To: design team
Subject: kick-off, three-axis benchtop dispensing robot

Small electronics shops, labs and technical colleges still lay glue, solder paste and grease by hand, and their beads vary. We want a benchtop dispensing robot in our catalogue that repeats a taught path. Plan for 500 a year.

What it has to do:
- Reach 300 x 300 mm in plan and 100 mm in height at the needle tip.
- Move at 600 mm/s in plan and 200 mm/s vertically, and return to a taught point within 0.05 mm.
- Accept 7 kg of work and fixture, up to 90 mm high, and 4 kg of tool. Customers bolt down their own fixtures.
- Take standard 30 cc syringe barrels, 25.4 mm across, with Luer lock to ISO 80369-7. Shots are timed, at a set air pressure, without drips in between. Shop air comes at 6 bar through 6 mm tube.

Where it stands:
- On 800 x 800 mm of bench, under a shelf 720 mm up, with moving parts and rear plugs included.
- In a dry room, one shift a day, with drips of glue and grease about.
- Two people lift it into place, so it stays below 50 kg.

Connections:
- Mains of 100 to 240 V. Drives, controls and the customer's outputs share 150 W.
- Our existing hand pendant (9-pin D-sub) and line signals (37-pin D-sub). Simple programs are also entered on the robot itself.

Safety and service:
- An emergency stop removes drive power whatever the software does. A customer's guard can be joined to it.
- The tool must not drop when power fails.
- A customer's technician can reach every plug inside the base and make the routine adjustments without taking an axis apart.

The choice of processes and suppliers is open.

**Design reasoning**

**What the numbers ask for**

The head parts come to an estimated 6.6 kg, so with a 4 kg tool the sideways axis moves 10.6 kg. The table parts are about 3.3 kg, so with 7 kg of work the fore-and-aft axis moves 10.3 kg. The vertical axis lifts about 5.4 kg, or 53 N. Dispensing adds almost no force. The hard cases are starting and stopping these masses, and the levers at which they hang.

**The work moves, the bridge stands**

A bridge travelling over a fixed table would save depth. But each start would then also accelerate the beam, its columns and the X motor, on two guides more than 500 mm apart that can skew. I let the table move and keep the bridge fixed. The price is depth: a 280 mm table with 306 mm between stops sweeps 586 mm, which the 800 mm bench allows.

The width follows from the X axis. Half the travel with overrun is 153, half the carriage 32, a rubber stop 10, and the 57 mm motor with its play needs 58.5. That puts the columns 253.5 mm either side of the middle.

**Belts in plan, a screw for height**

At 600 mm/s a screw of 10 mm lead would turn at 3600 rpm, where a stepper has little torque left. A 20-tooth pulley of 3 mm pitch moves 60 mm a turn, so the motor runs at 600 rpm. There it gives about 0.57 N m, and 0.57 / 0.00955 m = 60 N. That accelerates 10.6 kg at 5.7 m/s², and full speed takes about 32 mm before friction. The holding torque of 1.2 N m sets the peak at 125 N.

On the vertical axis the same belt would spend 53 of its 60 N on weight. A 12 mm ball screw of 10 mm lead turns at 1200 rpm for 200 mm/s and gives 0.35 x 2π / 0.010 x 0.9 = 198 N. It can run back, so the motor has a power-off brake. The load asks 53 x 0.010 / 2π = 0.08 N m of it, and it holds 1 N m.

**Keeping the head under the shelf**

With the motor in line above the screw, the lock nut ends at 619 mm. About 25 mm of coupling and 94 mm of motor and brake bring that to 738, above the 720 limit. So the motor stands behind the screw, shaft up, over the beam, and a short belt joins them at 1:1. The head ends at 651 mm. Two 8 x 22 angular contact bearings hang the screw, and a bearing at its foot floats.

**Guides and levers**

The X axis has two size 15 rails, 72 mm apart, with one block each. If all 10.6 kg hung at the needle, 198 mm ahead of the rail seats, the moment would be 20.6 N m, or 286 N on each block. That is light duty for this size. Two blocks a rail would resist yaw better, but would lengthen the carriage and widen the machine.

The table rides on four size 12 blocks on rails 70 mm apart. With 7 kg at its side edge, 160 mm out, the far rail is lifted by 69 x 125 / 70 = 123 N. With the load spread along the front edge, the 7.94 mm plate alone, taken as clamped at the saddle 90 mm behind, bends 0.02 mm; the real seat and a corner load add to that. The table has 49 M4 holes on a 40 mm grid.

**Belt tension and the motor shaft**

Each long belt is set to 125 N a strand, so that its short strand stays taut at peak thrust. That is 250 N on the shaft, 21 mm from the motor's face. A small flanged bearing in a bracket, centred at 33 mm, takes about two thirds of it. The idler sits on a slide that a jack screw draws and two screws lock. Before those screws go in, it can come in by 10 mm, so that the belt passes the pulley's flange.

**Frame from profiles, square by dowels**

A welded or cast frame would need machining all round. At 500 a year, dies for profiles are reasonable: 6063 sides, columns, beam and bed carry their slots, ledges and screw ports from the die. What is left to machine is the ends, the holes and openings, and the rail seats with their shoulders. Steel of the same sections would weigh nearly three times as much.

Profiles vary, so direction comes from 4 mm dowels, from bed through cross members, sides, columns and beam to the head. Where two dowels join the same two pieces, one stands in a round hole and the other in a slot, 4.02 x 5 mm, pointing at the first. The rails lie against milled shoulders, except the upper X rail, which the carriage sets. Carriage, saddle, slide and head plates are milled 6061. Covers, decks, tray, rear guard and the controller's case are laser-cut sheet, bent where the shape asks for it.

**Drips stay outside**

A stainless cover lies over the Y rails, and the saddle reaches round its edges. The X rails sit deep in the beam behind a strip, and two carriage fins pass above and below it. The Z slide works in the same way behind its front strip.

**Air, power and wiring**

The dispense controller hangs on the left column, so the bench under it stays free. It holds a regulator, a 3/2 valve, a timer board, and an ejector whose vacuum holds back drips.

A 24 V, 150 W supply, three drivers and the main board stand on a tray under the decks. The stop button's two contacts each carry a relay coil, and the two relays in series cut the drivers, the brake and the dispense valve. Both loops pass through a rear socket for a guard.

The X motor's lead climbs the right column. The head's wiring and its 4 mm hose climb on the left and cross to the head in a 21-link drag chain.

**Order of assembly, and getting back in**

The Y axis is built and tensioned on its bed, then set on the cross members. The beam with its X axis and the columns goes on as one bridge from behind. The tray slides in from the rear, and the X belt follows. Head, chain, decks, rear guard, table and controller come last.

One screw frees a deck. It slides back 10 mm, lifts out of its keyholes and is drawn out to the rear, where its earth lead is undone. The X jack screw is behind a hatch, and its lock screws are reached through slots in the beam's rear cover. The Y and Z belts are set through plugged holes in the rail cover and the head's covers.

**Check against the brief**

The robot must not be released before the miss at the held tool and the danger at the rear guard are cured.

- Reach: met, 300 x 300 x 100, with 3 mm left before each stop in plan but only 2 mm in all in height. The table is only 280 deep, so the needle passes its front and rear edges.
- Speed: met on paper at 600 and 200 mm/s. The controller keeps its ramps within the running thrust, to be tested.
- Return within 0.05 mm: to be tested. At 6,400 steps a turn a belt step is 0.009 mm, but the axes are open loop and a lost step goes unnoticed until homing.
- Loads of 7 and 4 kg: met by the motor figures above and these guide loads. With 7 kg at a corner of the table, one block takes 69 / 4 x (1 + 160 / 35 + 140 / 26.3) = 188 N. On the Z guides, 53 N at the needle, 92 mm ahead of the ball screw that carries it, makes 53 x 92 / (2 x 54) = 45 N a block. Size 12 blocks are rated at over 3 kN. The X blocks, with 286 N, are rated at over 8 kN, and peak thrust yaws each by at most 125 x 0.198 / 2 = 12 N m, of about 80 allowed.
- Work 90 high: met, with 103 under the raised needle.
- Syringe and air: met by the 25.6 mm bore for the barrel, Luer adaptor and 6 mm inlet. The regulator, up to 7 bar, and the timer board set the shots. Their timing and drip control are to be tested.
- Bench: met. It sweeps about 710 wide, with the chain at the right end, and about 740 deep with the rear guard, which reaches further back than the plugs and their leads. Height is 652, or about 690 once the brake sits on the screw.
- Mass: estimated at 39 kg, to be weighed.
- Mains: met, 100 to 240 V.
- 150 W: not shown yet. Drivers 4.8 A, brake 0.17, controller 0.3 and outputs of 1.1 A would make 6.37 A, or 153 W, before sensors and logic. So a limiter on the main board keeps the outputs to 0.5 A. The ramps also hold the drivers to their 4.8 A, or 115 W, since full thrust at full speed on all three axes takes 36 + 36 + 40 = 112 W before any loss. Then 4.8 + 0.17 + 0.3 + 0.5 = 5.77 A, or 138.5 W, leaves 11.5 W for sensors and logic. The sensors take 1.6 W, the fan 1.5 and the 5 V converter about 6 at its full 1 A, so 2.4 W are left for the stop relays and the inputs. Their draw and the drivers' are to be measured, and if the sum passes 150 W, the limiter must be set lower.
- Pendant, line signals and keys on the robot: met in hardware by the 9-pin and 37-pin sockets and 20 keys with a display. The pin assignments have to be matched to the existing pendant and line.
- Stop and guard: met by the circuit, to be tested on each robot.
- Held tool: missed in part. The brake holds it when power fails, to be tested on each robot. But it acts through the short Z belt, so it cannot hold the tool if that belt breaks. It must act on the ball screw itself and close when the belt breaks. The model does not have this yet: the brake's seat above the screw's pulley, its lead, and what senses the broken belt have to be worked out, and the drop before it bites is to be tested. On top of the screw, its 38 mm bring the head to about 690, which leaves some 30 mm under the shelf for its seat.
- Dry room, one shift: covers and wipers are in place; endurance is to be tested.
- Service: met for the adjustments, with one test open for the plugs. The tray's plugs are open from above and the X belt is set from outside. Behind closed covers, the Y belt would need the table, its carrier and the rail cover off, and the Z belt the chain's duct and the head's covers. So 7 mm holes, shut by plugs, let a key in. With the table run back, a 3 mm key goes down through the rail cover to the Y belt's two lock screws, and a 2.5 mm key passes under the cover's front lip to its jack screw. Before the Z belt is slackened, the tool must be run down to its lower end, since the brake can't hold it without the belt. Four holes in the head's hood stand over the screws that lock the Z motor. One in the front strip, above the tool plate, leads a long 2 mm key 58 mm in to the Z jack screw. The plugs at the Y motor and behind the front panel must be reached round the bed and a cross member, to be tested.

Two dangers stay open. On its lower stop the needle is 2.6 mm above the table. Whether the rubber keeps it off at full thrust is to be worked out and tested, since one stop then bears 650 + 53 = 703 N. If it gives by more than 2.6 mm, the syringe holder must sit higher. Thin work needs a raised fixture or a longer needle. At the rear end of its travel the table stands 57 mm out behind the columns, where it could crush a hand against a wall. So a bent steel guard, screwed to the columns, stands round that end. Its back is 135 mm behind the table on its stops. Less 4 mm for the squeezed rubber and 11 for work that stands out, that leaves 120 mm, the gap that ISO 13854 asks for an arm. Work or a fixture that stands out further leaves less, and the instructions must warn of it. The guard is open above and below: the rear plugs lie under it, and a deck that is lifted out passes 8 mm below its edge. A hand that reaches into it can still be struck. Before release the guard needs a lid that clears the work, which isn't in the model yet, and a risk assessment must settle whether it may stay open below.

design.py (build123d, millimetres) builds the pieces and their assembly, and ends with product, the parts list, where each made piece names the folder of its shop programs. Its other words: bodies: what moves as one, the first standing still; joins: how the copies of a body hold; joints: a tree, each at 0 in the pose drawn; stops: copies that meet at the end of a range; loops: pins that close a linkage; couples: gears, screws, belts and cables; cables: drawn only; order: each copy with the way it comes from, and how far; show: about six seconds of the product at work; carries: the load of its use; yearly: how many are made in a year; spec: the ratings, loads, sizes and flows of such a product; drives: what moves each axis; tools: tool points with their payload; unit: two parts of one bought reducer or screw. Part 1 of 5:

FILE: design.py
"""Three-axis benchtop dispensing robot, 300 x 300 x 100 mm: moving table, fixed bridge, syringe head and dispense controller."""

import math
from dataclasses import dataclass, replace
from functools import cache

from build123d import *


X, Y, Z = Vector(1, 0, 0), Vector(0, 1, 0), Vector(0, 0, 1)
CUT = Mode.SUBTRACT
SHEET, BEND_R = 1.52, 1.6
SEAM = 0.5  # round a coated cover that lies between coated extrusions
TRAVEL, OVERRUN = 300, 3  # the rubber stops stand OVERRUN beyond each end

# Base
INNER = 253.5  # half the width between the columns
BASE_LOW, BASE_TOP, BASE_FRONT, BACK = 40, 165, -396, 106
SIDE_OUT, SIDE_WALL, SIDE_R = INNER + 30, 4, 4
SIDE_SEAT, SIDE_PORT_X, SIDE_PORTS = 270, 275, (56, 150)  # inner seats and screw ports
SIDE_SLOTS = (76.5, 126.5)
SIDE_GROOVES = [z + way * off for z, offs in zip(SIDE_SLOTS, ((9.5, 12.5), (7.5, 10.5))) for off in offs for way in (-1, 1)]
SLOT_MOUTH, SLOT_WIDE, SLOT_LIP, SLOT_DEEP = 5.2, 10, 2, 7  # T-slots for M5 slot nuts
DECK_LOW = BASE_TOP - SHEET
LEDGE_LOW, LEDGE_IN, SILL_TOP, SILL_IN, SILL_STEP = 157.5, 240, 48, 228, 242
CROSS_W, CROSS_H, CROSS_Y = 19.05, 38.1, (-386.475, -195, -10)
DECK_PEGS_X, DECK_PEGS_Y, DECK_SLIDE = (65, 246), (-330, -70), 10  # a deck is drawn back by DECK_SLIDE and lifted out of its keyholes
PEG_NECK, PEG_HEAD = (5, 6.6), (8, 2.5)  # across, long; the head passes under the coated ledge
NOSE_TOP, NOSE_ANGLE, NOSE_KNEE, NOSE_LOW, RECESS = -415, 15, 96, 75, -421
NOSE_FRONT = NOSE_TOP - (BASE_TOP - NOSE_KNEE) * math.tan(math.radians(NOSE_ANGLE))
FEET = [(s * x, y) for x, y in ((252, -378), (270, 64)) for s in (1, -1)]
FOOT_D, FOOT_STUD, FOOT_BLOCK_H = 57, 16, 14
FOOT_PAD = 2

# Front panel; places on the slope count down from its upper edge
OVERLAY = 0.5
KEY, KEY_GAP = 11, 0.25
KEYS = [(x, -s) for x in (53, 70, 83.3, 96.6, 109.9, 125.5) for s in (23, 36.4, 49.8)] + [(39.5, -29.7), (39.5, -43.1)]
KEYPAD_OVERLAY, KEYPAD_SCREEN = (43.2, -36.4, 191, 50.5), (-14.7, -36.4, 56.5, 41)  # middle, width, height
KEYPAD_BOARD = (43.5, -36.4, 195, 54)
KEYPAD_POSTS = [(x, -s) for x in (-48.7, 24, 135.7) for s in (15, 57.8)]
BOARD, POST, SWITCH_H, KEY_PLAY = 1.6, 8, 5, 0.2  # tact switches 6 x 6 x 5 with 0.25 of travel
MAT_WEB, MAT_SKIRT, MAT_RIM = 0.6, 1.5, 1.5
START_AT, STOP_AT, ROCKER_AT, SOCKET_AT = (213, -51), (213, 62.5), (-221, 62.5), (-158, 62.5)
ROCKER_CUT, SOCKET_CUT, SOCKET_DEEP = (28, 13), (35, 18), 15
SOCKET_FLOOR = 1.5  # as thin as a panel, so that the plug goes home on its jack posts

# Columns and beam
COLUMN_OUT, COLUMN_TOP, COLUMN_WALL, COLUMN_R = INNER + 37, 481, 6, 3
COLUMN_SKIN, COLUMN_PAD, SPACER = INNER + 5, INNER + 10.5, 25
COLUMN_SLOTS, NUT_ENTRY = (44, 84), (353, 9, 20)  # the entry's height, width and length
HATCH_LOW = 330  # the left cover is parted behind the controller
COLUMN_HOLES = [(53, 460)] + [(y, z) for y in (20, 86) for z in (64.5, 384)]
COLUMN_WAYS, COLUMN_WAY_D, SMALL_WAY_D = [(90, 468), (66, 100)], 18, 8  # cable holes
BEAM_Z, BEAM_HALF, BEAM_LIP = 425.5, 62.5, 46.5
BEAM_TOP = BEAM_Z + BEAM_HALF
BEAM_WALL, WEB_Y, WEB_T = 4, 70, 7
BEAM_PORTS = [(y, z) for y in (11, 74.5) for z in (-51, 51)]
STRIP_HALF, STRIP_T, STRIP_GROOVES = 34.5, 3.5, (20.5, 23.5)
POST_W, POST_BACK = 11, 16

# Belt drives: z = 0 is the motor's face, x runs along the travel
MOTOR_W, MOTOR_L, BRAKE_L, MOTOR_HOLES, PILOT, SHAFT_D, SHAFT_L, LONG_SHAFT, SHAFT_FLAT = 57, 56, 38, 47.14, 38.1, 6.35, 25, 35, 2.7  # NEMA 23
TEETH, BELT_PITCH, BELT_W, BELT_BACK, PULLEY_R, FLANGE_R = 20, 3, 15, 1.3, 9.17, 12.5  # HTD 3M
LEAD_OF_BELT = TEETH * BELT_PITCH
HUB, BELT_Z, MOUNT_T, SLIDE_T = 4, 21, 5, 6
PULLEY_LOW, PULLEY_TOP = BELT_Z - 9, BELT_Z + 9
CLAMP_HALF, CLAMP_LONG = 13.5, 15
BELT_PINCH, LUG_X, LUG_TOP, JACK_Z = 0.15, (-24, -15), 23, 19  # the long belts are set to 125 N a strand, the drives' peak thrust, so that the short strand stays taut
TENSION_SLOT, BELT_SLACK = (12.5, 4.5), 10  # a loose tensioner comes in by BELT_SLACK, which lets its belt over the pulley's flange
OUTBOARD_D, OUTBOARD_W, OUTBOARD_FLANGE = 12.7, 4.76, (13.9, 1.14)  # a bearing FR188 on the shaft's end takes two thirds of the belt's pull
OUTBOARD_WEB, OUTBOARD_HALF, OUTBOARD_ARM = (13, 18), 16, (31.7, 35.5)
STOP_D, STOP_L = 10, 10
SENSOR_OFF, TRIP, Z_TRIP = 12, 2.5, 1.5  # a sensor trips TRIP before its stops; a loaded axis at full speed squeezes a pair by 4, and the flag is clear up to 7
SENSOR_HOLES, FLAG_Z, FLAG_HOLES = 9.5, 17, (10, 17)

# Guides
RAIL12 = dict(w=12, h=8, pitch=25, hole=3.5, bore=6, seat=3.5, low=3, top=13, wide=27, long=45.4, holes=20, m=3, thread=3.5, shoulder=2)  # MGN12H
RAIL15 = dict(w=15, h=15, pitch=60, hole=4.5, bore=7.5, seat=9.7, low=4.7, top=28, wide=34, long=56.6, holes=26, m=4, thread=5, shoulder=3)  # HSR15R
SHOULDER_W, BLOCK_SHOULDER = 2.5, 2.5  # rails and the blocks of one side are pushed against shoulders that are milled with their seats

# Y axis
NEEDLE_Y, TABLE_Y = -128, -272
BED_HALF, BED_WALL_TOP, BED_LOW, BED_END = 58, 179.5, 151, 8
BED_FLOOR, RIB_TOP, Y_RAIL_X = BED_LOW + MOUNT_T, 170, 35
BED_LEDGE, BED_PLAY = LEDGE_LOW + 0.3, 1  # the play in the cross members' notches takes up the extrusion's tolerance
BED_SPAN = (BASE_FRONT + BED_END, BACK - BED_END)
Y_COVER_HALF, Y_COVER_TOP, Y_COVER_T, Y_COVER_SKIRT, Y_COVER_APRON = 67.5, 193.5, 0.91, 186, 174  # a key to the Y jack screw passes under the apron
Y_MOTOR, Y_CENTRES, Y_RAIL_L = 66, 420, 413
SADDLE_HALF, SADDLE_LOW, SADDLE_TOP, SADDLE_WIDE, Y_BLOCKS = 50, RIB_TOP + RAIL12["top"], 191, 84, 26.3
Y_STOP_POSTS, Y_STOP_X, Y_STOP_Z = (45, 15), 22.5, 186  # a pair in front and a pair at the rear
Y_ENDS = [BED_SPAN[0] + Y_STOP_POSTS[0] + STOP_L + SADDLE_HALF, BED_SPAN[1] - Y_STOP_POSTS[1] - STOP_L - SADDLE_HALF]
CARRIER_LOW, CARRIER_T, TABLE_T = 198.2, 4.76, 7.94
TABLE_LOW = CARRIER_LOW + CARRIER_T
TABLE_TOP = TABLE_LOW + TABLE_T
TABLE_W, TABLE_D, GRID = 320, 280, 40
GUARD_HALF, GUARD_Z, GUARD_ROOM = 220, (185, 305), 135  # a deck passes out below it, and an arm has room between its back and the table
GUARD_BACK = Y_ENDS[1] + TABLE_D / 2 + GUARD_ROOM

# X axis
HEAD_X = -147.5
X_RAIL_Z, X_RAIL_L, X_RAIL_HOLES = 36, 370, [-160 + RAIL15["pitch"] * k for k in range(6)]
CARRIAGE_BACK = WEB_Y - RAIL15["top"]
CARRIAGE_FRONT, CARRIAGE_HALF, CARRIAGE_HIGH, FIN = CARRIAGE_BACK - 10, 32, 54, (35.5, 44.5)
X_MOUNT = CARRIAGE_FRONT + BELT_Z - CLAMP_HALF
X_MOTOR, X_CENTRES, BRACKET_LEG, X_FLAG_Y = 224, 444, (30, 40), 32
X_END = TRAVEL / 2 + OVERRUN
BRACKET_IN = X_END + CARRIAGE_HALF + STOP_L

# Head; x counts from its middle
HEAD_HALF, HEAD_LOW, HEAD_TOP, HEAD_BACK, HEAD_FRONT, HEAD_CHAMFER = 50, 353, 651, -4, -57.5, 8
HOOD_BACK, HOOD_LOW, PAN_BACK, PAN_LOW = 75, 517, 68.5, 491.4
HEAD_IN = HEAD_HALF - SHEET
Z_STRIP_HALF, Z_STRIP_FRONT, Z_STRIP_EDGE, COVER_EDGE = 29, -70, -60, 35
Z_BED, Z_FOOT_TOP, Z_TOP_LOW, Z_TOP_HIGH, Z_MOTOR_FACE = -15, 365, 596, 613, 607
SCREW_Y, Z_CENTRES, SCREW_LEAD, Z_RAIL_X, Z_RAIL_L, Z_RAIL_MID = -36, 72, 10, 33, 215, 477
Z_SLIDE, Z_STRIKE, Z_WING, Z_SLIDE_MID, Z_BLOCKS = (476, 575), (474, 583), (-40, Z_BED - RAIL12["top"]), 527, 27
NUT_SEAT, NUT_L, NUT_FLANGE, NUT_BODY = 566, 36, 10, 38.5
THRUST_Z, THRUST_W = Z_TOP_LOW - 0.3, 7  # the outer rings stand proud of their seat, so that the retainer clamps them
Z_RANGE = (Z_FOOT_TOP + STOP_L - Z_STRIKE[0], Z_TOP_LOW - STOP_L - Z_STRIKE[1])  # on the lower stop the needle is 2.6 above the table
Z_STOP_AT, Z_FLAG_X = (30, -34), -26
Z_FIN, CHEEK_Z, CHEEK_H, CHEEK_BACK = (30, 34), 514.5, 73, -58.5
PLATE_HALF, PLATE_Y, PLATE_Z, PLATE_EDGE_X, PLATE_PITCH, PLATE_SLOT_X = 42, (-84, -75), (355.5, 575.5), 37, 24, 15
HOLDER_HALF, HOLDER_FACE, HOLDER_TOP, HOLDER_ARM, HOLDER_KNEE, HOLDER_FOOT = 20, -106, 424, 414.7, 374, (350, 357)
BARREL_D, BARREL_TOP, NEEDLE_TIP, GUIDE_T = 25.4, 482, 312.5, 2.66  # 30 cc barrel
LUER_TIP, LUER_TAPER, LUER_CONE, LUER_PROUD, LUER_ENTERS, LUER_THREAD, LUER_PITCH = 3.95, 0.06, 8, 2.1, 5.6, 7.8, 2.5  # Luer lock, ISO 80369-7
BARREL_COLLAR, ADAPTOR_COLLAR, ADAPTOR_THREAD = HOLDER_FOOT[1] + 0.6, HOLDER_FOOT[0] - 15, 10  # where the two lock collars end
CLAMP_Z, GUIDE_SCREW_AT = (HOLDER_TOP + HOLDER_ARM) / 2, (-7.5, -95)

# Drag chain
LINK, LINK_H, LINK_W, CHAIN_Y, CHAIN_LINKS, LINK_BEND = 31, 24, 46, 104, 21, 40
CHAIN_START, CHAIN_LOW, CHAIN_HIGH, LOOP_X, LOOP_R = -136, BEAM_TOP + LINK_H / 2, 616, 100, 48
CHAIN_STILL, CHAIN_CARRIED = 7, 2  # links that never leave the shelf, and links that never leave the head
DUCT_Y, DUCT_WALL, DUCT_H, DUCT_X, CHAIN_HOOD_X = (HOOD_BACK, 129), 2, 29, (-HEAD_HALF, 28), (-186.5, -112)

# Dispense controller; x counts from its middle
BRACKET_T = 1.9
CASE_HALF, CASE_LOW, CASE_TOP, CASE_FRONT, CASE_BACK, CASE_R = 52, 160, 360, -2, 182, 3.5
CASE_X, CASE_IN = -(COLUMN_PAD + SPACER + SHEET + BRACKET_T + CASE_HALF), CASE_HALF - SHEET
FACE_Y, FACE_HALF, FACE_KNEE = -10, 38, 184
CASE_KEY, CASE_KEYS = (18, 13), [(x - 1, z) for x in (-24, 0, 24) for z in (239, 256)]
CASE_BEZEL, CASE_SCREEN = (-1, 309, 65, 53), (-1, 308, 48, 36)
CASE_BOARD, CASE_POSTS = (0, 284.5, 74, 125), [(x, z) for x in (-30, 30) for z in (226.5, 273, 342)]
KNOBS = {"pressure": (22, 207.5, 35), "vacuum": (-24, 208.5, 16)}  # x, z, diameter
KNOB_SPAN, STEM_D = (8, 22), 6
SHELF_Y, SHELF_LIP = (72, 150), 9
CASE_FEET = [(x, y) for x in (-39, 39) for y in (7, 168)]
AIR_IN, AIR_OUT, CASE_SOCKET = (-20, 218), (20, 189.5), (20, 300)
VALVE_AT, EJECTOR_AT = (20, 110), (-22, 95)

# Electronics tray
TRAY_TOP, TRAY_HALF, TRAY_FRONT = SILL_TOP + SHEET, 250, -190
SUPPLY_AT, SUPPLY = (195, -100), (97, 159, 30)
DRIVERS_AT, DRIVER = [(x, -125, turn) for x, turn in ((-200, -90), (-86, 90), (86, -90))], (118, 76, 34)  # their plugs and screws, like the main board's, lie under the decks
MAIN_AT, MAIN_BOARD = (-152, 2), (180, 120)
MAIN_POSTS = [(x, y) for x in (-85, 0, 85) for y in (-55, 55)]
MAIN_PLUGS = {"supply": (77, -41), "power z": (-66, -52), "power y": (-30, -52), "power x": (12, -52), "step z": (-62, -37), "step y": (-47, -37), "step x": (-32, -37), "keypad": (-17, -37), "home y": (-3, -37),
              "brake": (-78, -32), "home z": (-78, 9), "home x": (-78, 21), "pendant": (-78, 35), "stop": (60, 12), "start": (43, 12), "limit x": (78, 12), "io": (78, 34),
              "fan": (-50, 51), "dispense": (-13, 51), "aux": (22, 51), "start box": (57, 51)}
INLET_AT, IO_AT, FAN_AT, ROUND_AT = (205, 85), (100, 72), (-195, 100), [(x, 72) for x in (-120, -85, -50)]
DB9_SHELL, DB37_SHELL, DB37_CUT = (19.3, 10.7), (57.7, 10.7), (60, 12)  # rear shells and cut-out of D-subs to IEC 60807
DB9_PITCH, DB37_PITCH, D_SUB_NUT = 25, 63.5, (4.8, 4)  # both have clinch nuts in their flanges
JACK_POST, JACK_POST_THREAD = (4.75, 4.8, 6), (2.85, 0.635, 4)  # across, high, M3 stud; 4-40 UNC for the lock screws of a D-sub plug: across, pitch, deep
EARTH_STUDS = [("Tray-1", (140, 35, TRAY_TOP)), ("Tray-1", (100, 5, TRAY_TOP)), ("Bottom plate-1", (130, -300, BASE_LOW + SHEET)), ("Front panel-1", (100, RECESS + 12, BASE_LOW + 2 * SHEET)),
               *[(f"Deck-{k}", (s * 160, 70, DECK_LOW)) for k, s in ((1, 1), (2, -1))]]
LUG_T, TOOTHED_T, WASHER_T = 0.8, 0.5, {3: 0.5, 4: 0.8}

# Where the modules stand
WORLD = Location()
BEAM, CARRIAGE, HEAD, TABLE, CASE = Pos(0, 0, BEAM_Z), Pos(HEAD_X, 0, BEAM_Z), Pos(HEAD_X, 0, 0), Pos(0, TABLE_Y, 0), Pos(CASE_X, 0, 0)
SLOPE = Pos(0, NOSE_TOP, BASE_TOP) * Rot(90 - NOSE_ANGLE, 0, 0)
APRON, FACE = Pos(0, RECESS, 0) * Rot(90, 0, 0), Pos(0, FACE_Y, 0) * Rot(90, 0, 0)
DRIVERS = [Pos(x, y, TRAY_TOP) * Rot(0, 0, turn) for x, y, turn in DRIVERS_AT]
X_DRIVE, Y_DRIVE = Pos(X_MOTOR, X_MOUNT, 0) * Rot(90, 0, 0), Pos(0, Y_MOTOR, BED_LOW) * Rot(0, 0, 90)
Z_DRIVE = Pos(0, SCREW_Y + Z_CENTRES, Z_MOTOR_FACE)
Z_SCREW_PULLEY = Pos(0, SCREW_Y, Z_MOTOR_FACE + 2 * BELT_Z) * Rot(180, 0, 0)
X_IDLER, Y_IDLER = X_DRIVE * Pos(-X_CENTRES, 0, 0), Y_DRIVE * Pos(-Y_CENTRES, 0, 0)
X_CLAMP = Pos(0, X_MOUNT - BELT_Z, 0) * Rot(90, 0, 0) * Rot(0, 180, 0)
Y_CLAMP = Pos(0, 0, BED_LOW + BELT_Z) * Rot(0, 0, 90)


def frame(origin, x, z):
    return Location(Plane(origin=tuple(origin), x_dir=tuple(x), z_dir=tuple(z)))


X_RAILS = [frame((0, WEB_Y, s * X_RAIL_Z), X, -Y) for s in (-1, 1)]
Y_RAILS = [frame((s * Y_RAIL_X, sum(Y_ENDS) / 2, RIB_TOP), Y, Z) for s in (-1, 1)]
Z_RAILS = [frame((s * Z_RAIL_X, Z_BED, Z_RAIL_MID), Z, -Y) for s in (-1, 1)]
Y_GUIDES = [frame((s * Y_RAIL_X, t * Y_BLOCKS, RIB_TOP), Y, Z) for s in (-1, 1) for t in (-1, 1)]
Z_GUIDES = [frame((s * Z_RAIL_X, Z_BED, Z_SLIDE_MID + t * Z_BLOCKS), Z, -Y) for s in (-1, 1) for t in (-1, 1)]
Y_RAIL_HOLES = [RAIL12["pitch"] * (k - 7.5) for k in range(16)]
Z_RAIL_HOLES = [RAIL12["pitch"] * (k - 4) for k in range(9)]
X_SENSORS = [frame((s * (X_END + CARRIAGE_HALF + SENSOR_OFF), X_FLAG_Y, BEAM_WALL - BEAM_HALF), X, Z) for s in (-1, 1)]
Y_SENSOR = frame((Y_RAIL_X, Y_ENDS[0] - SADDLE_HALF - SENSOR_OFF, RIB_TOP), Y, Z)
Z_SENSOR = frame((Z_FLAG_X, Z_BED, Z_SLIDE[1] + Z_RANGE[1] + SENSOR_OFF + TRIP - Z_TRIP), Z, -Y)
X_FLAGS = [frame((s * CARRIAGE_HALF, X_FLAG_Y, BEAM_WALL - BEAM_HALF + FLAG_Z), s * X, -s * Z) for s in (-1, 1)]
Y_FLAG = frame((Y_RAIL_X, -SADDLE_HALF, RIB_TOP + FLAG_Z), -Y, Z)
Z_FLAG = frame((Z_FLAG_X, Z_BED - FLAG_Z, Z_SLIDE[1]), Z, -Y)
X_STOPS = [frame((s * BRACKET_IN, X_MOUNT, z), Y, -s * X) for s in (-1, 1) for z in (-sum(BRACKET_LEG) / 2, sum(BRACKET_LEG) / 2)]
FRONT_POSTS, REAR_POSTS = [[frame((x, y, Y_STOP_Z), X, way) for x in (-Y_STOP_X, Y_STOP_X)] for y, way in zip(BED_SPAN, (Y, -Y))]
Y_STOPS = [p * Pos(0, 0, length) for posts, length in zip((FRONT_POSTS, REAR_POSTS), Y_STOP_POSTS) for p in posts]
Z_STOPS = [frame((*Z_STOP_AT, Z_FOOT_TOP), X, Z), frame((*Z_STOP_AT, Z_TOP_LOW), X, -Z)]


def on_back(at, y=BACK + SHEET):
    """A part in a rear wall, with its face toward +y."""
    return frame((at[0], y, at[1]), -X, Y)


# ---------------------------------------------------------------- screws and holes
# Set screws, and the screws of the drives, guides, table and head, go in with medium thread locker.

PITCH = {2.5: 0.45, 3: 0.5, 4: 0.7, 5: 0.8, 6: 1, 8: 1.25, 10: 1.5}
CLEAR = {2.5: 2.9, 3: 3.4, 4: 4.5, 5: 5.5, 6: 6.6}
COUNTERBORE = {3: 6, 4: 8, 5: 9}
HEADS = {"Cap": ("ISO4762", {3: (5.5, 3, 2.5), 4: (7, 4, 3), 5: (8.5, 5, 4), 6: (10, 6, 5)}),  # across, high, key
         "Button": ("ISO7380", {2.5: (4.7, 1.3, 1.5), 3: (5.7, 1.65, 2), 4: (7.6, 2.2, 2.5)}),
         "Flat": ("ISO10642", {3: (6.72, 1.86, 2), 4: (8.96, 2.48, 2.5)}),
         "Set": ("ISO4026", {3: (3, 0, 1.5), 4: (4, 0, 2)})}
FITTED, CLINCH_HOLE = [], 4.2


@dataclass
class Bore:
    """A hole whose mouth at looks along out. A thread stands at its major diameter; step is a counterbore (across, deep), cone a countersink; a fit is H7, with a lead-in."""
    at: Vector
    out: Vector
    d: float
    depth: float
    through: bool = False
    thread: bool = False
    fit: bool = False
    step: tuple = ()
    cone: float = 0

    @property
    def core(self):
        """The drill that goes ahead of a tap or reamer."""
        return round(self.d - PITCH[self.d] + 0.001, 1 if self.d > 3 else 2) if self.thread else self.d - (0.1 if self.d < 5 else 0.2) * self.fit

    @property
    def lead(self):
        return 0 if not self.fit else 0.3 if self.d < 8 else 0.5

    @property
    def drilled_depth(self):
        return self.depth + (0 if self.through else 2 * PITCH[self.d] if self.thread else 1 if self.fit else 0)

    def solid(self):
        r, top = self.d / 2, [(self.d / 2, 0)]
        if self.step:
            top = [(self.step[0] / 2, 0), (self.step[0] / 2, -self.step[1]), (r, -self.step[1])]
        elif self.cone:
            top = [(self.cone / 2, 0), (r, r - self.cone / 2)]
        if self.fit:
            top[:1] = [(top[0][0] + self.lead, 0), (top[0][0], -self.lead)]
        low = [(r, -self.depth), (0, -self.depth)]
        if self.drilled_depth > self.depth:
            low = [(r, -self.depth), (self.core / 2, -self.depth), (self.core / 2, -self.drilled_depth), (0, -self.drilled_depth - 0.3 * self.core)]
        face = Face(Wire.make_polygon([(a, 0, b) for a, b in [(0, 0), *top, *low]]))
        return Solid.revolve(face, 360, Axis.Z).moved(Location(Plane(self.at, z_dir=self.out)))


@dataclass(eq=False)
class Screws:
    """A set of like screws. seats: where each head bears and the way it looks; grip: what it passes before its thread; sink: its counterbore."""
    kind: str
    d: float
    length: float
    seats: list
    grip: float
    sink: float = 0
    module: Location = None
    body: str = "frame"

    @property
    def name(self):
        return f"{self.kind} screw M{self.d:g}x{self.length:g}"

    def fitted(self, module, body="frame", places=(WORLD,)):
        seats = [((p * Pos(at)).position, (p * Pos(out)).position - p.position) for p in places for at, out in self.seats]
        FITTED.append(replace(self, seats=seats, module=module, body=body))
        return FITTED[-1]


def screws(kind, d, length, out, points, grip, sink=0, both=False):
    """both: the same again, mirrored to the left."""
    seats = [(Vector(p), out) for p in points]
    seats += [(Vector(-p.X, p.Y, p.Z), Vector(-out.X, out.Y, out.Z)) for p, _ in seats if both]
    return Screws(kind, d, length, seats, grip, sink)


def clear(s, skip=0, thick=None, d=None):
    """Clearance holes for a set of screws; skip and thick pick one piece out of a stack."""
    if skip or thick:
        return [Bore(at - out * skip, out, d or CLEAR[s.d], thick or s.grip - skip, True) for at, out in s.seats]
    head = dict(step=(d or COUNTERBORE[s.d], s.sink)) if s.sink else dict(cone=HEADS["Flat"][1][s.d][0] + 0.1) if s.kind == "Flat" else {}
    return [Bore(at + out * s.sink, out, CLEAR[s.d], s.sink + s.grip, True, **head) for at, out in s.seats]


def tapped(s, through=0):
    """Threads for a set of screws: blind, or through a wall that is so thick."""
    return [Bore(at - out * s.grip, out, s.d, through or s.length - s.grip + 1.6 * PITCH[s.d], bool(through), True) for at, out in s.seats]


def clinched(*sets):
    """Holes for the clinch nuts that these screws go into."""
    return [Bore(at - out * s.grip, out, CLINCH_HOLE, SHEET, True) for s in sets for at, out in s.seats]


def along(s, depth, facing=1):
    """Places on the axes of a set of screws, so far below their heads: for washers, and facing away for nuts."""
    return [s.module * Location(Plane(at - out * depth, z_dir=out * facing)) for at, out in s.seats]


def bores(points, out, d, depth, through=True, **more):
    return [Bore(Vector(p), out, d, depth, through, **more) for p in points]


def seated(places, d=4, depth=7.5, through=False):
    """Threads for studs that stand at these places."""
    return [Bore(p.position, Plane(p).z_dir, d, depth, through, True) for p in places]


def dowel_seats(pins):
    """Holes that dowels are pressed into; pins: where each leaves its piece, and the way it stands out."""
    return [Bore(Vector(at), out, DOWEL_D, DOWEL_IN + 1.5, fit=True) for at, out in pins]


def dowel_holes(pins, through=0):
    """Holes that go over dowels: blind, or through a wall that is so thick."""
    return [Bore(Vector(at), -out, DOWEL_D, through or DOWEL_ROOM, bool(through), fit=True) for at, out in pins]


def carried(place, holes):
    """The same holes in another piece's coordinates."""
    return [replace(h, at=(place * Pos(h.at)).position, out=(place * Pos(h.out)).position - place.position) for h in holes]


def drilled(builder, *sets):
    """Cuts those of the holes that meet the piece; the piece keeps its undrilled body and the list for the shop."""
    body, box = builder.part, builder.part.bounding_box()
    inside = lambda p: all(lo - 0.01 <= v <= hi + 0.01 for lo, v, hi in zip(box.min, p, box.max))
    holes = [h for s in sets for h in s if inside(h.at - h.out * (h.depth / 2))]
    if holes:
        add([h.solid() for h in holes], mode=CUT)
    part = builder.part
    part.body, part.holes = Part(body.wrapped), holes
    return part


def square(side, z=0):
    return [(i * side / 2, j * side / 2, z) for i in (-1, 1) for j in (-1, 1)]


SLOT_FLOOR = SIDE_OUT - SLOT_DEEP
CROSS_SCREWS = screws("Cap", 5, 20, X, [(SLOT_FLOOR, y, SIDE_SLOTS[1]) for y in CROSS_Y[::2]], SLOT_FLOOR - SIDE_SEAT, SLOT_DEEP, True).fitted(WORLD)
CAP_SCREWS = screws("Cap", 5, 16, X, [(SLOT_FLOOR, CROSS_Y[0], SIDE_SLOTS[0])], SLOT_FLOOR - SIDE_SEAT, SLOT_DEEP, True).fitted(WORLD)
LEDGE_SCREWS = screws("Flat", 4, 16, Z, [(LEDGE_IN + 7, y, DECK_LOW) for y in CROSS_Y], DECK_LOW - LEDGE_LOW, both=True).fitted(WORLD)
COLUMN_SCREWS = screws("Cap", 6, 20, Y, [(SIDE_PORT_X, COLUMN_WALL, z) for z in SIDE_PORTS], COLUMN_WALL, both=True).fitted(WORLD)
FOOT_BLOCK_SCREWS = screws("Cap", 4, 20, X, [(COLUMN_PAD + 15, FEET[2][1] + s * 10.5, BASE_LOW + 7) for s in (-1, 1)], 15, 9, True).fitted(WORLD)
BEAM_SCREWS = screws("Cap", 5, 25, X, [(COLUMN_PAD, y, BEAM_Z + z) for y, z in BEAM_PORTS], COLUMN_PAD - INNER, both=True).fitted(WORLD)
POST_SCREWS = screws("Cap", 4, 20, X, [(COLUMN_PAD, 10, BEAM_Z + z) for z in (-14, 14)], COLUMN_PAD - INNER, both=True).fitted(WORLD)
STRIP_SCREWS = screws("Flat", 3, 10, -Y, [(INNER - POST_W / 2, 0, BEAM_Z + z) for z in (-27.5, 27.5)], STRIP_T, both=True).fitted(WORLD)
COLUMN_CAP_SCREWS = screws("Flat", 3, 12, Z, [(INNER + 5.3, 21, BEAM_TOP), (INNER + 5.3, BACK - 5, BEAM_TOP)], BEAM_TOP - COLUMN_TOP, both=True).fitted(WORLD)
COVER_SCREWS = screws("Button", 3, 6, X, [(COLUMN_PAD + SPACER + SHEET, y, z) for y, z in COLUMN_HOLES], SHEET, both=True).fitted(WORLD)
HANGER_SCREWS = screws("Button", 3, 8, -X, [(CASE_X + CASE_HALF, y, 215) for y in (20, 86)], SHEET + BRACKET_T).fitted(WORLD)
TIE_SCREWS = screws("Button", 3, 10, -X, [(CASE_X + CASE_IN, y, 300) for y in (20, 86)], 2 * SHEET + BRACKET_T).fitted(WORLD)
Y_SENSOR_POSTS = [Y_SENSOR * Pos(0, s * SENSOR_HOLES, BED_FLOOR - RIB_TOP) for s in (-1, 1)]
SPACERS = [frame((math.copysign(COLUMN_PAD, at.X), at.Y, at.Z), Y, out) for s in (COVER_SCREWS, HANGER_SCREWS, TIE_SCREWS) for at, out in s.seats]
BEAM_COVER_SCREWS = screws("Button", 4, 6, Y, [(x, BACK + SHEET, BEAM_Z + z) for x in (-225, 0, 225) for z in (-53, 52)], SHEET).fitted(WORLD)
BOTTOM_SCREWS = screws("Button", 4, 6, -Z, [(SILL_IN + 7, y, BASE_LOW) for y in (-350, -200, -40)], SHEET, both=True).fitted(WORLD)
CHIN_SCREWS = screws("Button", 3, 6, -Z, [(x, RECESS + 13, BASE_LOW) for x in (-110, 0, 170)], SHEET).fitted(WORLD)
PANEL_SCREWS = screws("Cap", 3, 25, Y, [(x, BASE_FRONT + CROSS_W, 152.5) for x in (95, 185)], CROSS_W, both=True).fitted(WORLD)
TRAY_SCREWS = screws("Button", 4, 8, Y, [(COLUMN_OUT - 14, BACK + SHEET, z) for z in (76, 130)], SHEET, both=True).fitted(WORLD)
GUARD_SCREWS = screws("Button", 4, 8, Y, [(COLUMN_OUT - 14, BACK + SHEET, z) for z in (205, 285)], SHEET, both=True).fitted(WORLD)
BOND_GRIP = LUG_T + TOOTHED_T
FRONT_BONDS, REAR_BONDS = [screws("Cap", 4, 10, Y, [(x, y + CROSS_W / 2 + BOND_GRIP, 138) for x in xs], BOND_GRIP).fitted(WORLD) for y, xs in zip(CROSS_Y[::2], ((95, 125), (95, 125, -125)))]
CLIP_SCREWS = screws("Button", 3, 8, Y, [(150, CROSS_Y[1] + CROSS_W / 2 + 2, 145)], 2, both=True).fitted(WORLD)
DECK_PEGS = [(s * x, y) for s in (1, -1) for x in DECK_PEGS_X for y in DECK_PEGS_Y]
DECK_SCREWS = screws("Button", 3, 6, Z, [(87, BACK - 8, BASE_TOP)], SHEET, both=True).fitted(WORLD)
RECESS_SCREWS = screws("Button", 3, 8, Z, [(SOCKET_AT[0] + s * 23, SOCKET_AT[1], 0) for s in (-1, 1)], SHEET).fitted(WORLD, places=[APRON])
PENDANT = APRON * Pos(*SOCKET_AT, -SHEET - SOCKET_DEEP - SOCKET_FLOOR)
PENDANT_EARS = [(s * DB9_PITCH / 2, 0, 0) for s in (-1, 1)]
KEYPAD_SCREWS = screws("Button", 3, 6, -Z, [(*p, -POST - BOARD) for p in KEYPAD_POSTS], BOARD).fitted(WORLD, places=[SLOPE])

# Screws of the belt drives and guides
MOTOR_SCREW = screws("Cap", 4, 10, Z, square(MOTOR_HOLES, MOUNT_T), MOUNT_T)
SET_SCREW = Screws("Set", 3, 5, [(way * (SHAFT_FLAT + 5) + Z * (HUB + 4), way) for way in (X, Y)], 0)
TOP_LOCK_SCREW = screws("Cap", 4, 12, Z, [(-15, s * 12, MOUNT_T + SLIDE_T + WASHER_T[4]) for s in (-1, 1)], SLIDE_T + WASHER_T[4])  # through slots in the slide: Y is reached from above
REAR_LOCK_SCREW = screws("Cap", 4, 12, -Z, [(1, s * 17.5, -WASHER_T[4]) for s in (-1, 1)], MOUNT_T + WASHER_T[4])  # through slots in the bracket: X is reached from behind the beam
OUTBOARD_SCREW = screws("Cap", 4, 14, Z, [(24, s * 10, MOUNT_T + 9.5) for s in (-1, 1)], 9.5)  # tightened when the bearing has found its place on the shaft
JACK_SINK = 3.5
JACK_SEATS = COLUMN_PAD + X_MOTOR - X_CENTRES, Y_MOTOR - Y_CENTRES - BASE_FRONT - JACK_SINK  # from the idler to the head of its jack screw
GRIP_SCREW = screws("Cap", 3, 12, -Y, [(i * 10.5, -PULLEY_R - 5, j * 10.4) for i in (-1, 1) for j in (-1, 1)], 5)
CLAMP_SCREW = screws("Flat", 3, 12, Z, [(s * 4, -1, CLAMP_HALF + 5.5) for s in (-1, 1)], 5.5)
SENSOR_SCREW = screws("Button", 3, 6, Z, [(0, s * SENSOR_HOLES, 2.5) for s in (-1, 1)], 2.5)
FLAG_SCREW = screws("Button", 3, 6, X, [(SHEET, y, 0) for y in FLAG_HOLES], SHEET)
GUIDE12_SCREW = screws("Cap", 3, 8, Z, square(RAIL12["holes"], RAIL12["top"] + 5), 5)
X_MOTOR_SCREWS, Y_MOTOR_SCREWS = MOTOR_SCREW.fitted(BEAM, places=[X_DRIVE]), MOTOR_SCREW.fitted(WORLD, places=[Y_DRIVE])
Z_MOTOR_GRIP = Z_TOP_HIGH - Z_MOTOR_FACE + WASHER_T[4]
Z_MOTOR_SCREWS = screws("Cap", 4, 12, Z, square(MOTOR_HOLES, Z_MOTOR_GRIP), Z_MOTOR_GRIP).fitted(HEAD, "head", [Z_DRIVE])
X_SET_SCREWS, Y_SET_SCREWS = SET_SCREW.fitted(BEAM, "x rotor", [X_DRIVE]), SET_SCREW.fitted(WORLD, "y rotor", [Y_DRIVE])
Z_SET_SCREWS, SPINDLE_SET_SCREWS = SET_SCREW.fitted(HEAD, "z rotor", [Z_DRIVE]), SET_SCREW.fitted(HEAD, "z screw", [Z_SCREW_PULLEY])
X_TENSION_SCREWS, Y_TENSION_SCREWS = REAR_LOCK_SCREW.fitted(BEAM, places=[X_IDLER]), TOP_LOCK_SCREW.fitted(WORLD, places=[Y_IDLER])
X_OUTBOARD_SCREWS, Y_OUTBOARD_SCREWS = OUTBOARD_SCREW.fitted(BEAM, places=[X_DRIVE]), OUTBOARD_SCREW.fitted(WORLD, places=[Y_DRIVE])
Z_JACK_REACH = SCREW_Y + Z_CENTRES - MOTOR_W / 2  # its tip pushes the motor away from the ball screw
Z_JACK = screws("Set", 4, 20, -Y, [(15.5, Z_JACK_REACH - 20, Z_TOP_LOW - 6)], Z_BED - Z_JACK_REACH + 20).fitted(HEAD, "head")
X_JACK, Y_JACK = [screws("Cap", 3, length, -X, [(-seat, 0, JACK_Z)], seat + LUG_X[0]).fitted(WORLD, places=[p]) for length, seat, p in zip((25, 20), JACK_SEATS, (BEAM * X_IDLER, Y_IDLER))]
X_GRIP_SCREWS, Y_GRIP_SCREWS = GRIP_SCREW.fitted(CARRIAGE, "head", [X_CLAMP]), GRIP_SCREW.fitted(TABLE, "table", [Y_CLAMP])
X_CLAMP_SCREWS = screws("Cap", 3, 12, Z, [(at.X, at.Y, CLAMP_HALF + 6) for at, _ in CLAMP_SCREW.seats], 6, 4).fitted(CARRIAGE, "head", [X_CLAMP])
Y_CLAMP_SCREWS = CLAMP_SCREW.fitted(TABLE, "table", [Y_CLAMP])
X_SENSOR_SCREWS, Y_SENSOR_SCREWS, Z_SENSOR_SCREWS = SENSOR_SCREW.fitted(BEAM, places=X_SENSORS), SENSOR_SCREW.fitted(WORLD, places=[Y_SENSOR]), SENSOR_SCREW.fitted(HEAD, "head", [Z_SENSOR])
X_FLAG_SCREWS, Y_FLAG_SCREWS, Z_FLAG_SCREWS = FLAG_SCREW.fitted(CARRIAGE, "head", X_FLAGS), FLAG_SCREW.fitted(TABLE, "table", [Y_FLAG]), FLAG_SCREW.fitted(HEAD, "slide", [Z_FLAG])
X_RAIL_SCREWS = screws("Cap", 4, 16, Z, [(x, 0, RAIL15["seat"]) for x in X_RAIL_HOLES], RAIL15["seat"]).fitted(BEAM, places=X_RAILS)
Y_RAIL_SCREWS = screws("Cap", 3, 10, Z, [(x, 0, RAIL12["seat"]) for x in Y_RAIL_HOLES[::3]], RAIL12["seat"]).fitted(WORLD, places=Y_RAILS)
Z_RAIL_SCREWS = screws("Cap", 3, 10, Z, [(x, 0, RAIL12["seat"]) for x in Z_RAIL_HOLES[::2]], RAIL12["seat"]).fitted(HEAD, "head", Z_RAILS)
X_GUIDE_SCREWS = screws("Cap", 4, 14, Z, square(RAIL15["holes"], WEB_Y - CARRIAGE_FRONT), CARRIAGE_BACK - CARRIAGE_FRONT).fitted(CARRIAGE, "head", X_RAILS)
Y_GUIDE_SCREWS = replace(GUIDE12_SCREW, sink=SADDLE_TOP - SADDLE_LOW - GUIDE12_SCREW.grip).fitted(TABLE, "table", Y_GUIDES)
Z_GUIDE_SCREWS = replace(GUIDE12_SCREW, sink=Z_WING[1] - Z_WING[0] - GUIDE12_SCREW.grip).fitted(HEAD, "slide", Z_GUIDES)
BRACKET_SCREWS = screws("Cap", 4, 16, Y, [(x, WEB_Y + WEB_T, s * sum(BRACKET_LEG) / 2) for x in (206, 242) for s in (-1, 1)], WEB_T, both=True).fitted(BEAM)

# Screws of the Y axis and table
BED_SCREWS = screws("Cap", 4, 16, Z, [(48, y + 4, BED_FLOOR) for y in CROSS_Y], MOUNT_T, both=True).fitted(WORLD)
FRONT_END_SCREWS = screws("Cap", 4, 12, -Y, [(Y_RAIL_X, BED_SPAN[0] - 3.7, 160)], 3.7, BED_END - 3.7, True).fitted(WORLD)
REAR_END_SCREWS = screws("Cap", 4, 12, Y, [(Y_RAIL_X, BED_SPAN[1] + 3.7, 160)], 3.7, BED_END - 3.7, True).fitted(WORLD)
Y_COVER_SCREWS = screws("Button", 2.5, 6, X, [(Y_COVER_HALF, y, 188.5) for y in (BASE_FRONT + BED_END / 2, BACK - BED_END / 2)], Y_COVER_T, both=True).fitted(WORLD)
CARRIER_SCREWS = screws("Flat", 4, 12, Z, [(SADDLE_WIDE - 7, y, TABLE_LOW) for y in (-35, 35)], CARRIER_T, both=True).fitted(TABLE, "table")
TABLE_SCREWS = screws("Flat", 4, 12, Z, [(x, y, TABLE_TOP) for x in (-140, 0, 140) for y in (-130, 0, 130) if x or y], TABLE_T).fitted(TABLE, "table")

# Screws of the head
Z_PLATE_MID = (HEAD_BACK + Z_BED) / 2
HEAD_SCREWS = screws("Cap", 5, 16, -Y, [(17, Z_PLATE_MID, BEAM_Z + s * sum(FIN) / 2) for s in (-1, 1)], HEAD_BACK - Z_PLATE_MID, Z_PLATE_MID - Z_BED, True).fitted(HEAD, "head")
Z_FOOT_SCREWS = screws("Cap", 4, 16, -Z, [(24, Z_PLATE_MID, Z_FOOT_TOP - 7.5)], 7.5, Z_FOOT_TOP - 7.5 - HEAD_LOW, True).fitted(HEAD, "head")
Z_TOP_SCREWS = screws("Cap", 4, 20, Z, [(x, Z_PLATE_MID, Z_TOP_LOW + 11) for x in (-42, 22, 42)], 11, Z_TOP_HIGH - Z_TOP_LOW - 11).fitted(HEAD, "head")
RETAINER_T, RETAINER_W = 3.04, 34
RETAINER_SCREWS = screws("Flat", 3, 10, -Z, [(x, SCREW_Y + y, THRUST_Z - RETAINER_T) for x, y, _ in square(23)], Z_TOP_LOW - THRUST_Z + RETAINER_T).fitted(HEAD, "head")
NUT_SCREWS = screws("Cap", 4, 16, Z, [(x, SCREW_Y + y, NUT_SEAT + NUT_FLANGE) for x, y, _ in square(22.6)], NUT_FLANGE).fitted(HEAD, "slide")
CHEEK_SCREWS = screws("Flat", 3, 12, X, [(PLATE_HALF, -67.7, CHEEK_Z + z) for z in (-29, -6, 6, 29)], PLATE_HALF - Z_FIN[1], both=True).fitted(HEAD, "slide")
PLATE_SCREWS = screws("Cap", 3, 10, -Y, [(PLATE_EDGE_X, PLATE_Y[0] + 4, CHEEK_Z + k * PLATE_PITCH) for k in (-1, 0, 1)], PLATE_Y[1] - PLATE_Y[0] - 4, 4, True).fitted(HEAD, "slide")
HOLDER_SCREWS = screws("Cap", 4, 25, -Y, [(PLATE_SLOT_X, HOLDER_FACE + 5, 394.7)], PLATE_Y[0] - HOLDER_FACE - 5, 5, True).fitted(HEAD, "slide")
Z_SIDE_SCREWS = screws("Button", 2.5, 6, X, [(HEAD_HALF, Z_PLATE_MID, z) for z in (360.5, 486)], SHEET, both=True).fitted(HEAD, "head")
Z_PAN_SCREWS = screws("Button", 2.5, 5, X, [(HEAD_HALF, y, z) for y, z in ((6, 504), (6, 527), (50.5, 498.5))], SHEET, both=True).fitted(HEAD, "head")
Z_HOOD_SCREWS = screws("Button", 2.5, 5, X, [(HEAD_HALF, 68, 639.5)], SHEET, both=True).fitted(HEAD, "head")
Z_FRONT_SCREWS = screws("Button", 2.5, 6, -Y, [(38.3, HEAD_FRONT, 359)], SHEET, both=True).fitted(HEAD, "head")
Z_STRIP_SCREWS = screws("Button", 2.5, 6, X, [(Z_STRIP_HALF, -64, z) for z in (359, 604)], SHEET, both=True).fitted(HEAD, "head")
DUCT_SCREWS = screws("Button", 3, 10, Y, [(x, HOOD_BACK + DUCT_WALL, 610) for x in (-26, -6)], DUCT_WALL + SHEET).fitted(HEAD, "head")

# Screws of the controller and tray
CASE_FRONT_SCREWS, CASE_REAR_SCREWS = [screws("Button", 3, 5, -X, [(-CASE_HALF, y, z) for z in (195, 334.5)], SHEET).fitted(CASE) for y in (6, 172)]
FACE_SCREWS = screws("Button", 3, 5, X, [(CASE_HALF, 6, z) for z in (195, 334.5)], SHEET).fitted(CASE)
SHELF_SCREWS = screws("Button", 3, 6, -Z, [(x, y, CASE_LOW - BRACKET_T) for x in (-36, 36) for y in (84, 138)], BRACKET_T).fitted(CASE)
CASE_BOARD_SCREWS = screws("Button", 3, 6, -Z, [(*p, -POST - BOARD) for p in CASE_POSTS], BOARD).fitted(CASE, places=[FACE])
VALVE, EJECTOR = Pos(*VALVE_AT, CASE_LOW + SHEET), Pos(*EJECTOR_AT, CASE_LOW + SHEET)
AIR_PART_SCREW = screws("Button", 3, 6, Z, [(s * 12, 0, 3) for s in (-1, 1)], 3)
AIR_PART_SCREWS = AIR_PART_SCREW.fitted(CASE, places=[VALVE, EJECTOR])
KNOB_PLACES = {k: FACE * Pos(x, z, 0) for k, (x, z, _) in KNOBS.items()}
STEM_FLAT = 2.5
KNOB_SCREW = screws("Set", 3, 5, -Y, [(0, -STEM_FLAT - 5, KNOB_SPAN[0] + 4)], 0)
KNOB_SCREWS = {k: KNOB_SCREW.fitted(CASE, f"{k} knob", [p]) for k, p in KNOB_PLACES.items()}
SUPPLY_HOLES = [(0, -39), (0, 39)]
SUPPLY_SCREWS = screws("Button", 3, 5, -Z, [(SUPPLY_AT[0] + x, SUPPLY_AT[1] + y, SILL_TOP - WASHER_T[3]) for x, y in SUPPLY_HOLES], SHEET + WASHER_T[3]).fitted(WORLD)  # 3 deep at most
DRIVER_SCREW = screws("Button", 3, 6, Z, [(s * 55, -8, 3) for s in (-1, 1)], 3)
DRIVER_SCREWS = DRIVER_SCREW.fitted(WORLD, places=DRIVERS)
MAIN = Pos(*MAIN_AT, SILL_TOP + POST)
MAIN_SCREWS = screws("Button", 3, 6, Z, [(*p, BOARD) for p in MAIN_POSTS], BOARD).fitted(WORLD, places=[MAIN])
INLET_SCREW = screws("Button", 3, 6, Z, [(s * 20, 0, 3) for s in (-1, 1)], 3)
INLET_SCREWS = INLET_SCREW.fitted(WORLD, places=[on_back(INLET_AT)])
JACK_POSTS = [PENDANT * Pos(x, y, SOCKET_FLOOR) for x, y, _ in PENDANT_EARS] + [on_back(IO_AT) * Pos(s * DB37_PITCH / 2, 0, 0) for s in (-1, 1)]  # each holds its socket and takes a lock screw of the plug
FAN_SCREW = screws("Button", 3, 22, Z, square(50), SHEET + 15)
FAN_SCREWS = FAN_SCREW.fitted(WORLD, places=[on_back(FAN_AT)])

# Dowels carry the axes' directions from the bed through the base, columns and beam to the head
DOWEL_D, DOWEL_L, LONG_DOWEL, DOWEL_IN = 4, 12, 24, 7
DOWEL_ROOM = DOWEL_L - DOWEL_IN + 1.5
DOWEL_SLOT, DOWEL_SLOT_LEAD = (5, 4.02), 0.3  # long, wide: the second dowel of each pair stands in a slot that points at the first
FOOT_DOWELS, TOP_DOWELS = [[((x, Z_PLATE_MID, z), out) for x in (-10, 10)] for z, out in ((Z_FOOT_TOP, -Z), (Z_TOP_LOW, Z))]
HEAD_DOWELS = [((0, HEAD_BACK, BEAM_Z + s * sum(FIN) / 2), -Y) for s in (-1, 1)]
CROSS_DOWELS = [((s * SIDE_SEAT, y, 140), s * X) for y in CROSS_Y for s in (1, -1)]
COLUMN_DOWELS = [((s * (INNER + 5.5), 0, z), Y) for s in (1, -1) for z in ((BASE_LOW + SILL_TOP) / 2, (LEDGE_LOW + BASE_TOP) / 2)]
BED_DOWELS = [((x, CROSS_Y[2] - 5, BED_LOW), Z) for x in (-48, 48)]
BEAM_DOWELS = [((s * INNER, WEB_Y + WEB_T / 2, BEAM_Z + z), s * X) for s in (1, -1) for z in (-42, 42)]  # pressed into the bare beam; the columns then go over them
BED_SLOT_AT, HEAD_SLOT_AT = frame(BED_DOWELS[1][0], X, -Z), frame(HEAD_DOWELS[1][0], Z, Y)
FOOT_SLOT_AT, TOP_SLOT_AT = frame(FOOT_DOWELS[1][0], X, Z), frame(TOP_DOWELS[1][0], X, -Z)


def column_dowel_slots(hand):
    """Where they lie and how deep they go: toward the side, and toward the beam."""
    side, beam = [pins[1 if hand > 0 else 3][0] for pins in (COLUMN_DOWELS, BEAM_DOWELS)]
    return (frame(side, Z, -Y), DOWEL_ROOM), (frame(beam, Z, -hand * X), COLUMN_PAD - INNER)

# Sheet takes its screws in clinch nuts, and slots have washers
CLINCHED = {"Front panel": [PANEL_SCREWS, CHIN_SCREWS], "Tray": [DRIVER_SCREWS, INLET_SCREWS, DECK_SCREWS], "Controller chassis": [CASE_REAR_SCREWS, SHELF_SCREWS, AIR_PART_SCREWS],
            "Controller face": [CASE_FRONT_SCREWS, FACE_SCREWS], "Head hood": [Z_HOOD_SCREWS], "Motor pan": [Z_PAN_SCREWS]}
CLINCH_SETS = [s for sets in CLINCHED.values() for s in sets]
WASHED = [X_TENSION_SCREWS, Y_TENSION_SCREWS, Z_MOTOR_SCREWS, SUPPLY_SCREWS]

# Plugged holes let a key reach the Y belt's lock screws, and the Z belt's jack and lock screws, with the covers on
KEY_WAY = 7
COVER_KEYS = [(at.X, at.Y, Y_COVER_TOP) for at, _ in Y_TENSION_SCREWS.seats]
STRIP_KEYS = [(at.X, Z_STRIP_FRONT, at.Z) for at, _ in Z_JACK.seats]
HOOD_KEYS = [(at.X, at.Y, HEAD_TOP) for at, _ in Z_MOTOR_SCREWS.seats]


# ---------------------------------------------------------------- the drag chain's run

def chain_track(s, loop_x):
    """The point s along the chain's track: shelf, tight lower bend, wide upper bend, and back toward the head."""
    upper = CHAIN_HIGH - CHAIN_LOW - LOOP_R
    s -= loop_x - CHAIN_START
    if s < 0:
        return Vector(loop_x + s, CHAIN_Y, CHAIN_LOW)
    if s < LOOP_R * math.pi / 2:
        return Vector(loop_x + LOOP_R * math.sin(s / LOOP_R), CHAIN_Y, CHAIN_LOW + LOOP_R * (1 - math.cos(s / LOOP_R)))
    s -= LOOP_R * math.pi / 2
    turn = min(s / upper, math.pi / 2)
    return Vector(loop_x + LOOP_R - upper * (1 - math.cos(turn)) - (s - turn * upper), CHAIN_Y, CHAIN_LOW + LOOP_R + upper * math.sin(turn))


def chain_pins(loop_x):
    s, pins = 0, [chain_track(0, loop_x)]
    for _ in range(CHAIN_LINKS):
        s += LINK
        for _ in range(5):
            s += LINK - (chain_track(s, loop_x) - pins[-1]).length
        pins.append(chain_track(s, loop_x))
    return pins


def chain_at(x):
    """The pins when the head has moved x."""
    loop_x = LOOP_X + x / 2
    for _ in range(4):
        loop_x += (PINS[-1].X + x - chain_pins(loop_x)[-1].X) / 2
    return chain_pins(loop_x)


def chain_slopes(pins):
    return [math.degrees(math.atan2(abs(b.Z - a.Z), b.X - a.X)) for a, b in zip(pins, pins[1:])]


PINS = chain_pins(LOOP_X)
LINKS = [Pos(p) * Rot(0, -a, 0) for p, a in zip(PINS, chain_slopes(PINS))]
END_SCREW = screws("Button", 3, 6, Y, [(LINK / 2, LINK_W / 2 + DUCT_WALL, z) for z in (-6, 6)], DUCT_WALL)
CHAIN_HOOD_SCREWS, CHAIN_DUCT_SCREWS = END_SCREW.fitted(WORLD, places=LINKS[:1]), END_SCREW.fitted(HEAD, "head", [HEAD.inverse() * LINKS[-1]])
ANCHOR_SCREW = screws("Button", 3, 6, Z, [(x, -10, 2 - LINK_H / 2) for x in (11, 19)], 2)
ANCHOR_SCREWS = ANCHOR_SCREW.fitted(WORLD, places=LINKS[:1])


# ---------------------------------------------------------------- features

def outline(points, plane=Plane.XY, holes=()):
    """A face through points (u, v) or (u, v, corner radius); holes are (u, v, diameter)."""
    at, corners = [Vector(p[0], p[1]) for p in points], []
    for k, p in enumerate(points):
        back, ahead = (at[k - 1] - at[k]).normalized(), (at[(k + 1) % len(at)] - at[k]).normalized()
        if len(p) > 2:
            half = math.radians(back.get_angle(ahead)) / 2
            reach = p[2] / math.tan(half)
            corners.append((at[k] + back * reach, at[k] + (back + ahead).normalized() * (p[2] / math.sin(half) - p[2]), at[k] + ahead * reach))
        else:
            corners.append((at[k],))
    edges = []
    for k, corner in enumerate(corners):
        if (corner[0] - corners[k - 1][-1]).length > 1e-6:
            edges.append(Edge.make_line(corners[k - 1][-1], corner[0]))
        if len(corner) > 1:
            edges.append(Edge.make_three_point_arc(*corner))
    inner = [Wire.make_circle(d / 2, Plane((u, v, 0))) for u, v, d in holes]
    return Face(Wire(edges), inner).moved(Location(plane))


def across(axis, at):
    """The sketch plane square to an axis: X has (y, z), Y has (x, z), Z has (x, y)."""
    return Plane.YZ.offset(at) if axis == X else Plane.XZ.offset(-at) if axis == Y else Plane.XY.offset(at)


def rectangle(u, v, r=0):
    return [(a, b, r)[:3 if r else 2] for a, b in ((u[0], v[0]), (u[1], v[0]), (u[1], v[1]), (u[0], v[1]))]


def centred(u, v, w, h, r=0):
    return rectangle((u - w / 2, u + w / 2), (v - h / 2, v + h / 2), r)


def symmetric(half):
    return half + [(-p[0], *p[1:]) for p in reversed(half)]


def d_shape(w, h):
    """The outline of a D-sub shell, wide side up."""
    return symmetric([(w / 2 - h * math.tan(math.radians(10)) + 0.4, -h / 2, 2), (w / 2 + 0.4, h / 2, 2)])


def either(half):
    return -half, half


def prism(axis, points, span, mode=Mode.ADD, holes=()):
    extrude(outline(points, across(axis, span[0]), holes), span[1] - span[0], dir=axis, mode=mode)


def block(x, y, z, mode=Mode.ADD):
    prism(Z, rectangle(x, y), z, mode)


def rods(axis, centres, d, span, mode=Mode.ADD):
    add([Solid.make_cylinder(d / 2, span[1] - span[0], Plane(across(axis, span[0]).from_local_coords(c), z_dir=axis)) for c in centres], mode=mode)


def rod(d, span, mode=Mode.ADD):
    rods(Z, [(0, 0)], d, span, mode)


def hexagon(flats, span, mode=Mode.ADD):
    prism(Z, [tuple(Vector(flats / math.sqrt(3), 0).rotate(Axis.Z, 60 * k))[:2] for k in range(6)], span, mode)


def turned(profile, mode=Mode.ADD):
    """Revolves a profile of (radius, z) about z."""
    revolve(outline(profile, Plane.XZ), Axis.Z, mode=mode)


def windows(place, shapes, span, mode=CUT):
    """Outlines on a panel, from span[0] to span[1] along its normal."""
    plane = Plane(place).offset(span[0])
    extrude([outline(points, plane) for points in shapes], span[1] - span[0], dir=plane.z_dir, mode=mode)


def folded(axis, path, spans, t=SHEET, r=BEND_R):
    """Bent sheet: path is one face's mould line, with the metal on its left; spans: each leg's reach along the axis, or one for all."""
    at = [Vector(*p) for p in path]
    ways = [(b - a).normalized() for a, b in zip(at, at[1:])]
    lefts = [Vector(-w.Y, w.X) for w in ways]
    spans = spans if isinstance(spans, list) else [spans] * len(ways)
    turns = [math.atan2(a.cross(b).Z, a.dot(b)) for a, b in zip(ways, ways[1:])]
    trims = [0, *((r + t if turn > 0 else r) * math.tan(abs(turn) / 2) for turn in turns), 0]
    strips = []
    for k, (way, left) in enumerate(zip(ways, lefts)):
        a, b = at[k] + way * trims[k], at[k + 1] - way * trims[k + 1]
        strips.append((Wire.make_polygon([a, b, b + left * t, a + left * t]), spans[k]))
        if k < len(turns):
            centre = b + left * (r + t if turns[k] > 0 else -r)
            arcs = [[centre + (p - centre).rotate(Axis.Z, math.degrees(turns[k]) * f) for f in (0, 0.5, 1)] for p in (b, b + left * t)]
            edges = [Edge.make_three_point_arc(*arc) for arc in arcs] + [Edge.make_line(arcs[0][i], arcs[1][i]) for i in (0, 2)]
            strips.append((Wire(edges), (max(spans[k][0], spans[k + 1][0]), min(spans[k][1], spans[k + 1][1]))))
    add([Solid.extrude(Face(wire).moved(Location(across(axis, lo))), axis * (hi - lo)) for wire, (lo, hi) in strips])


def dowel_slot(place, depth):
    """Its mouth lies at place and has a lead-in; it runs along that place's x."""
    (long, wide), lead, plane = DOWEL_SLOT, DOWEL_SLOT_LEAD, Plane(place)
    mouth, throat = [outline(centred(0, 0, long + 2 * more, wide + 2 * more, wide / 2 + more), plane.offset(more - lead)) for more in (lead, 0)]
    extrude(throat, depth - lead, dir=-plane.z_dir, mode=CUT)
    extrude(mouth, lead, dir=-plane.z_dir, taper=45, mode=CUT)


def handed(hand):
    if hand < 0:
        mirror(about=Plane.YZ, mode=Mode.REPLACE)


def tee_slot(face, inward, at):
    """A T-slot's corners as (depth coordinate, coordinate along the face), in rising order."""
    half = [(0, SLOT_MOUTH / 2), (SLOT_LIP, SLOT_MOUTH / 2), (SLOT_LIP, SLOT_WIDE / 2), (SLOT_DEEP, SLOT_WIDE / 2)]
    return [(face + inward * a, at - b) for a, b in half] + [(face + inward * a, at + b) for a, b in reversed(half)]


def groove(face, inward, at):
    return [(face, at - 0.6), (face + inward * 0.6, at), (face, at + 0.6)]
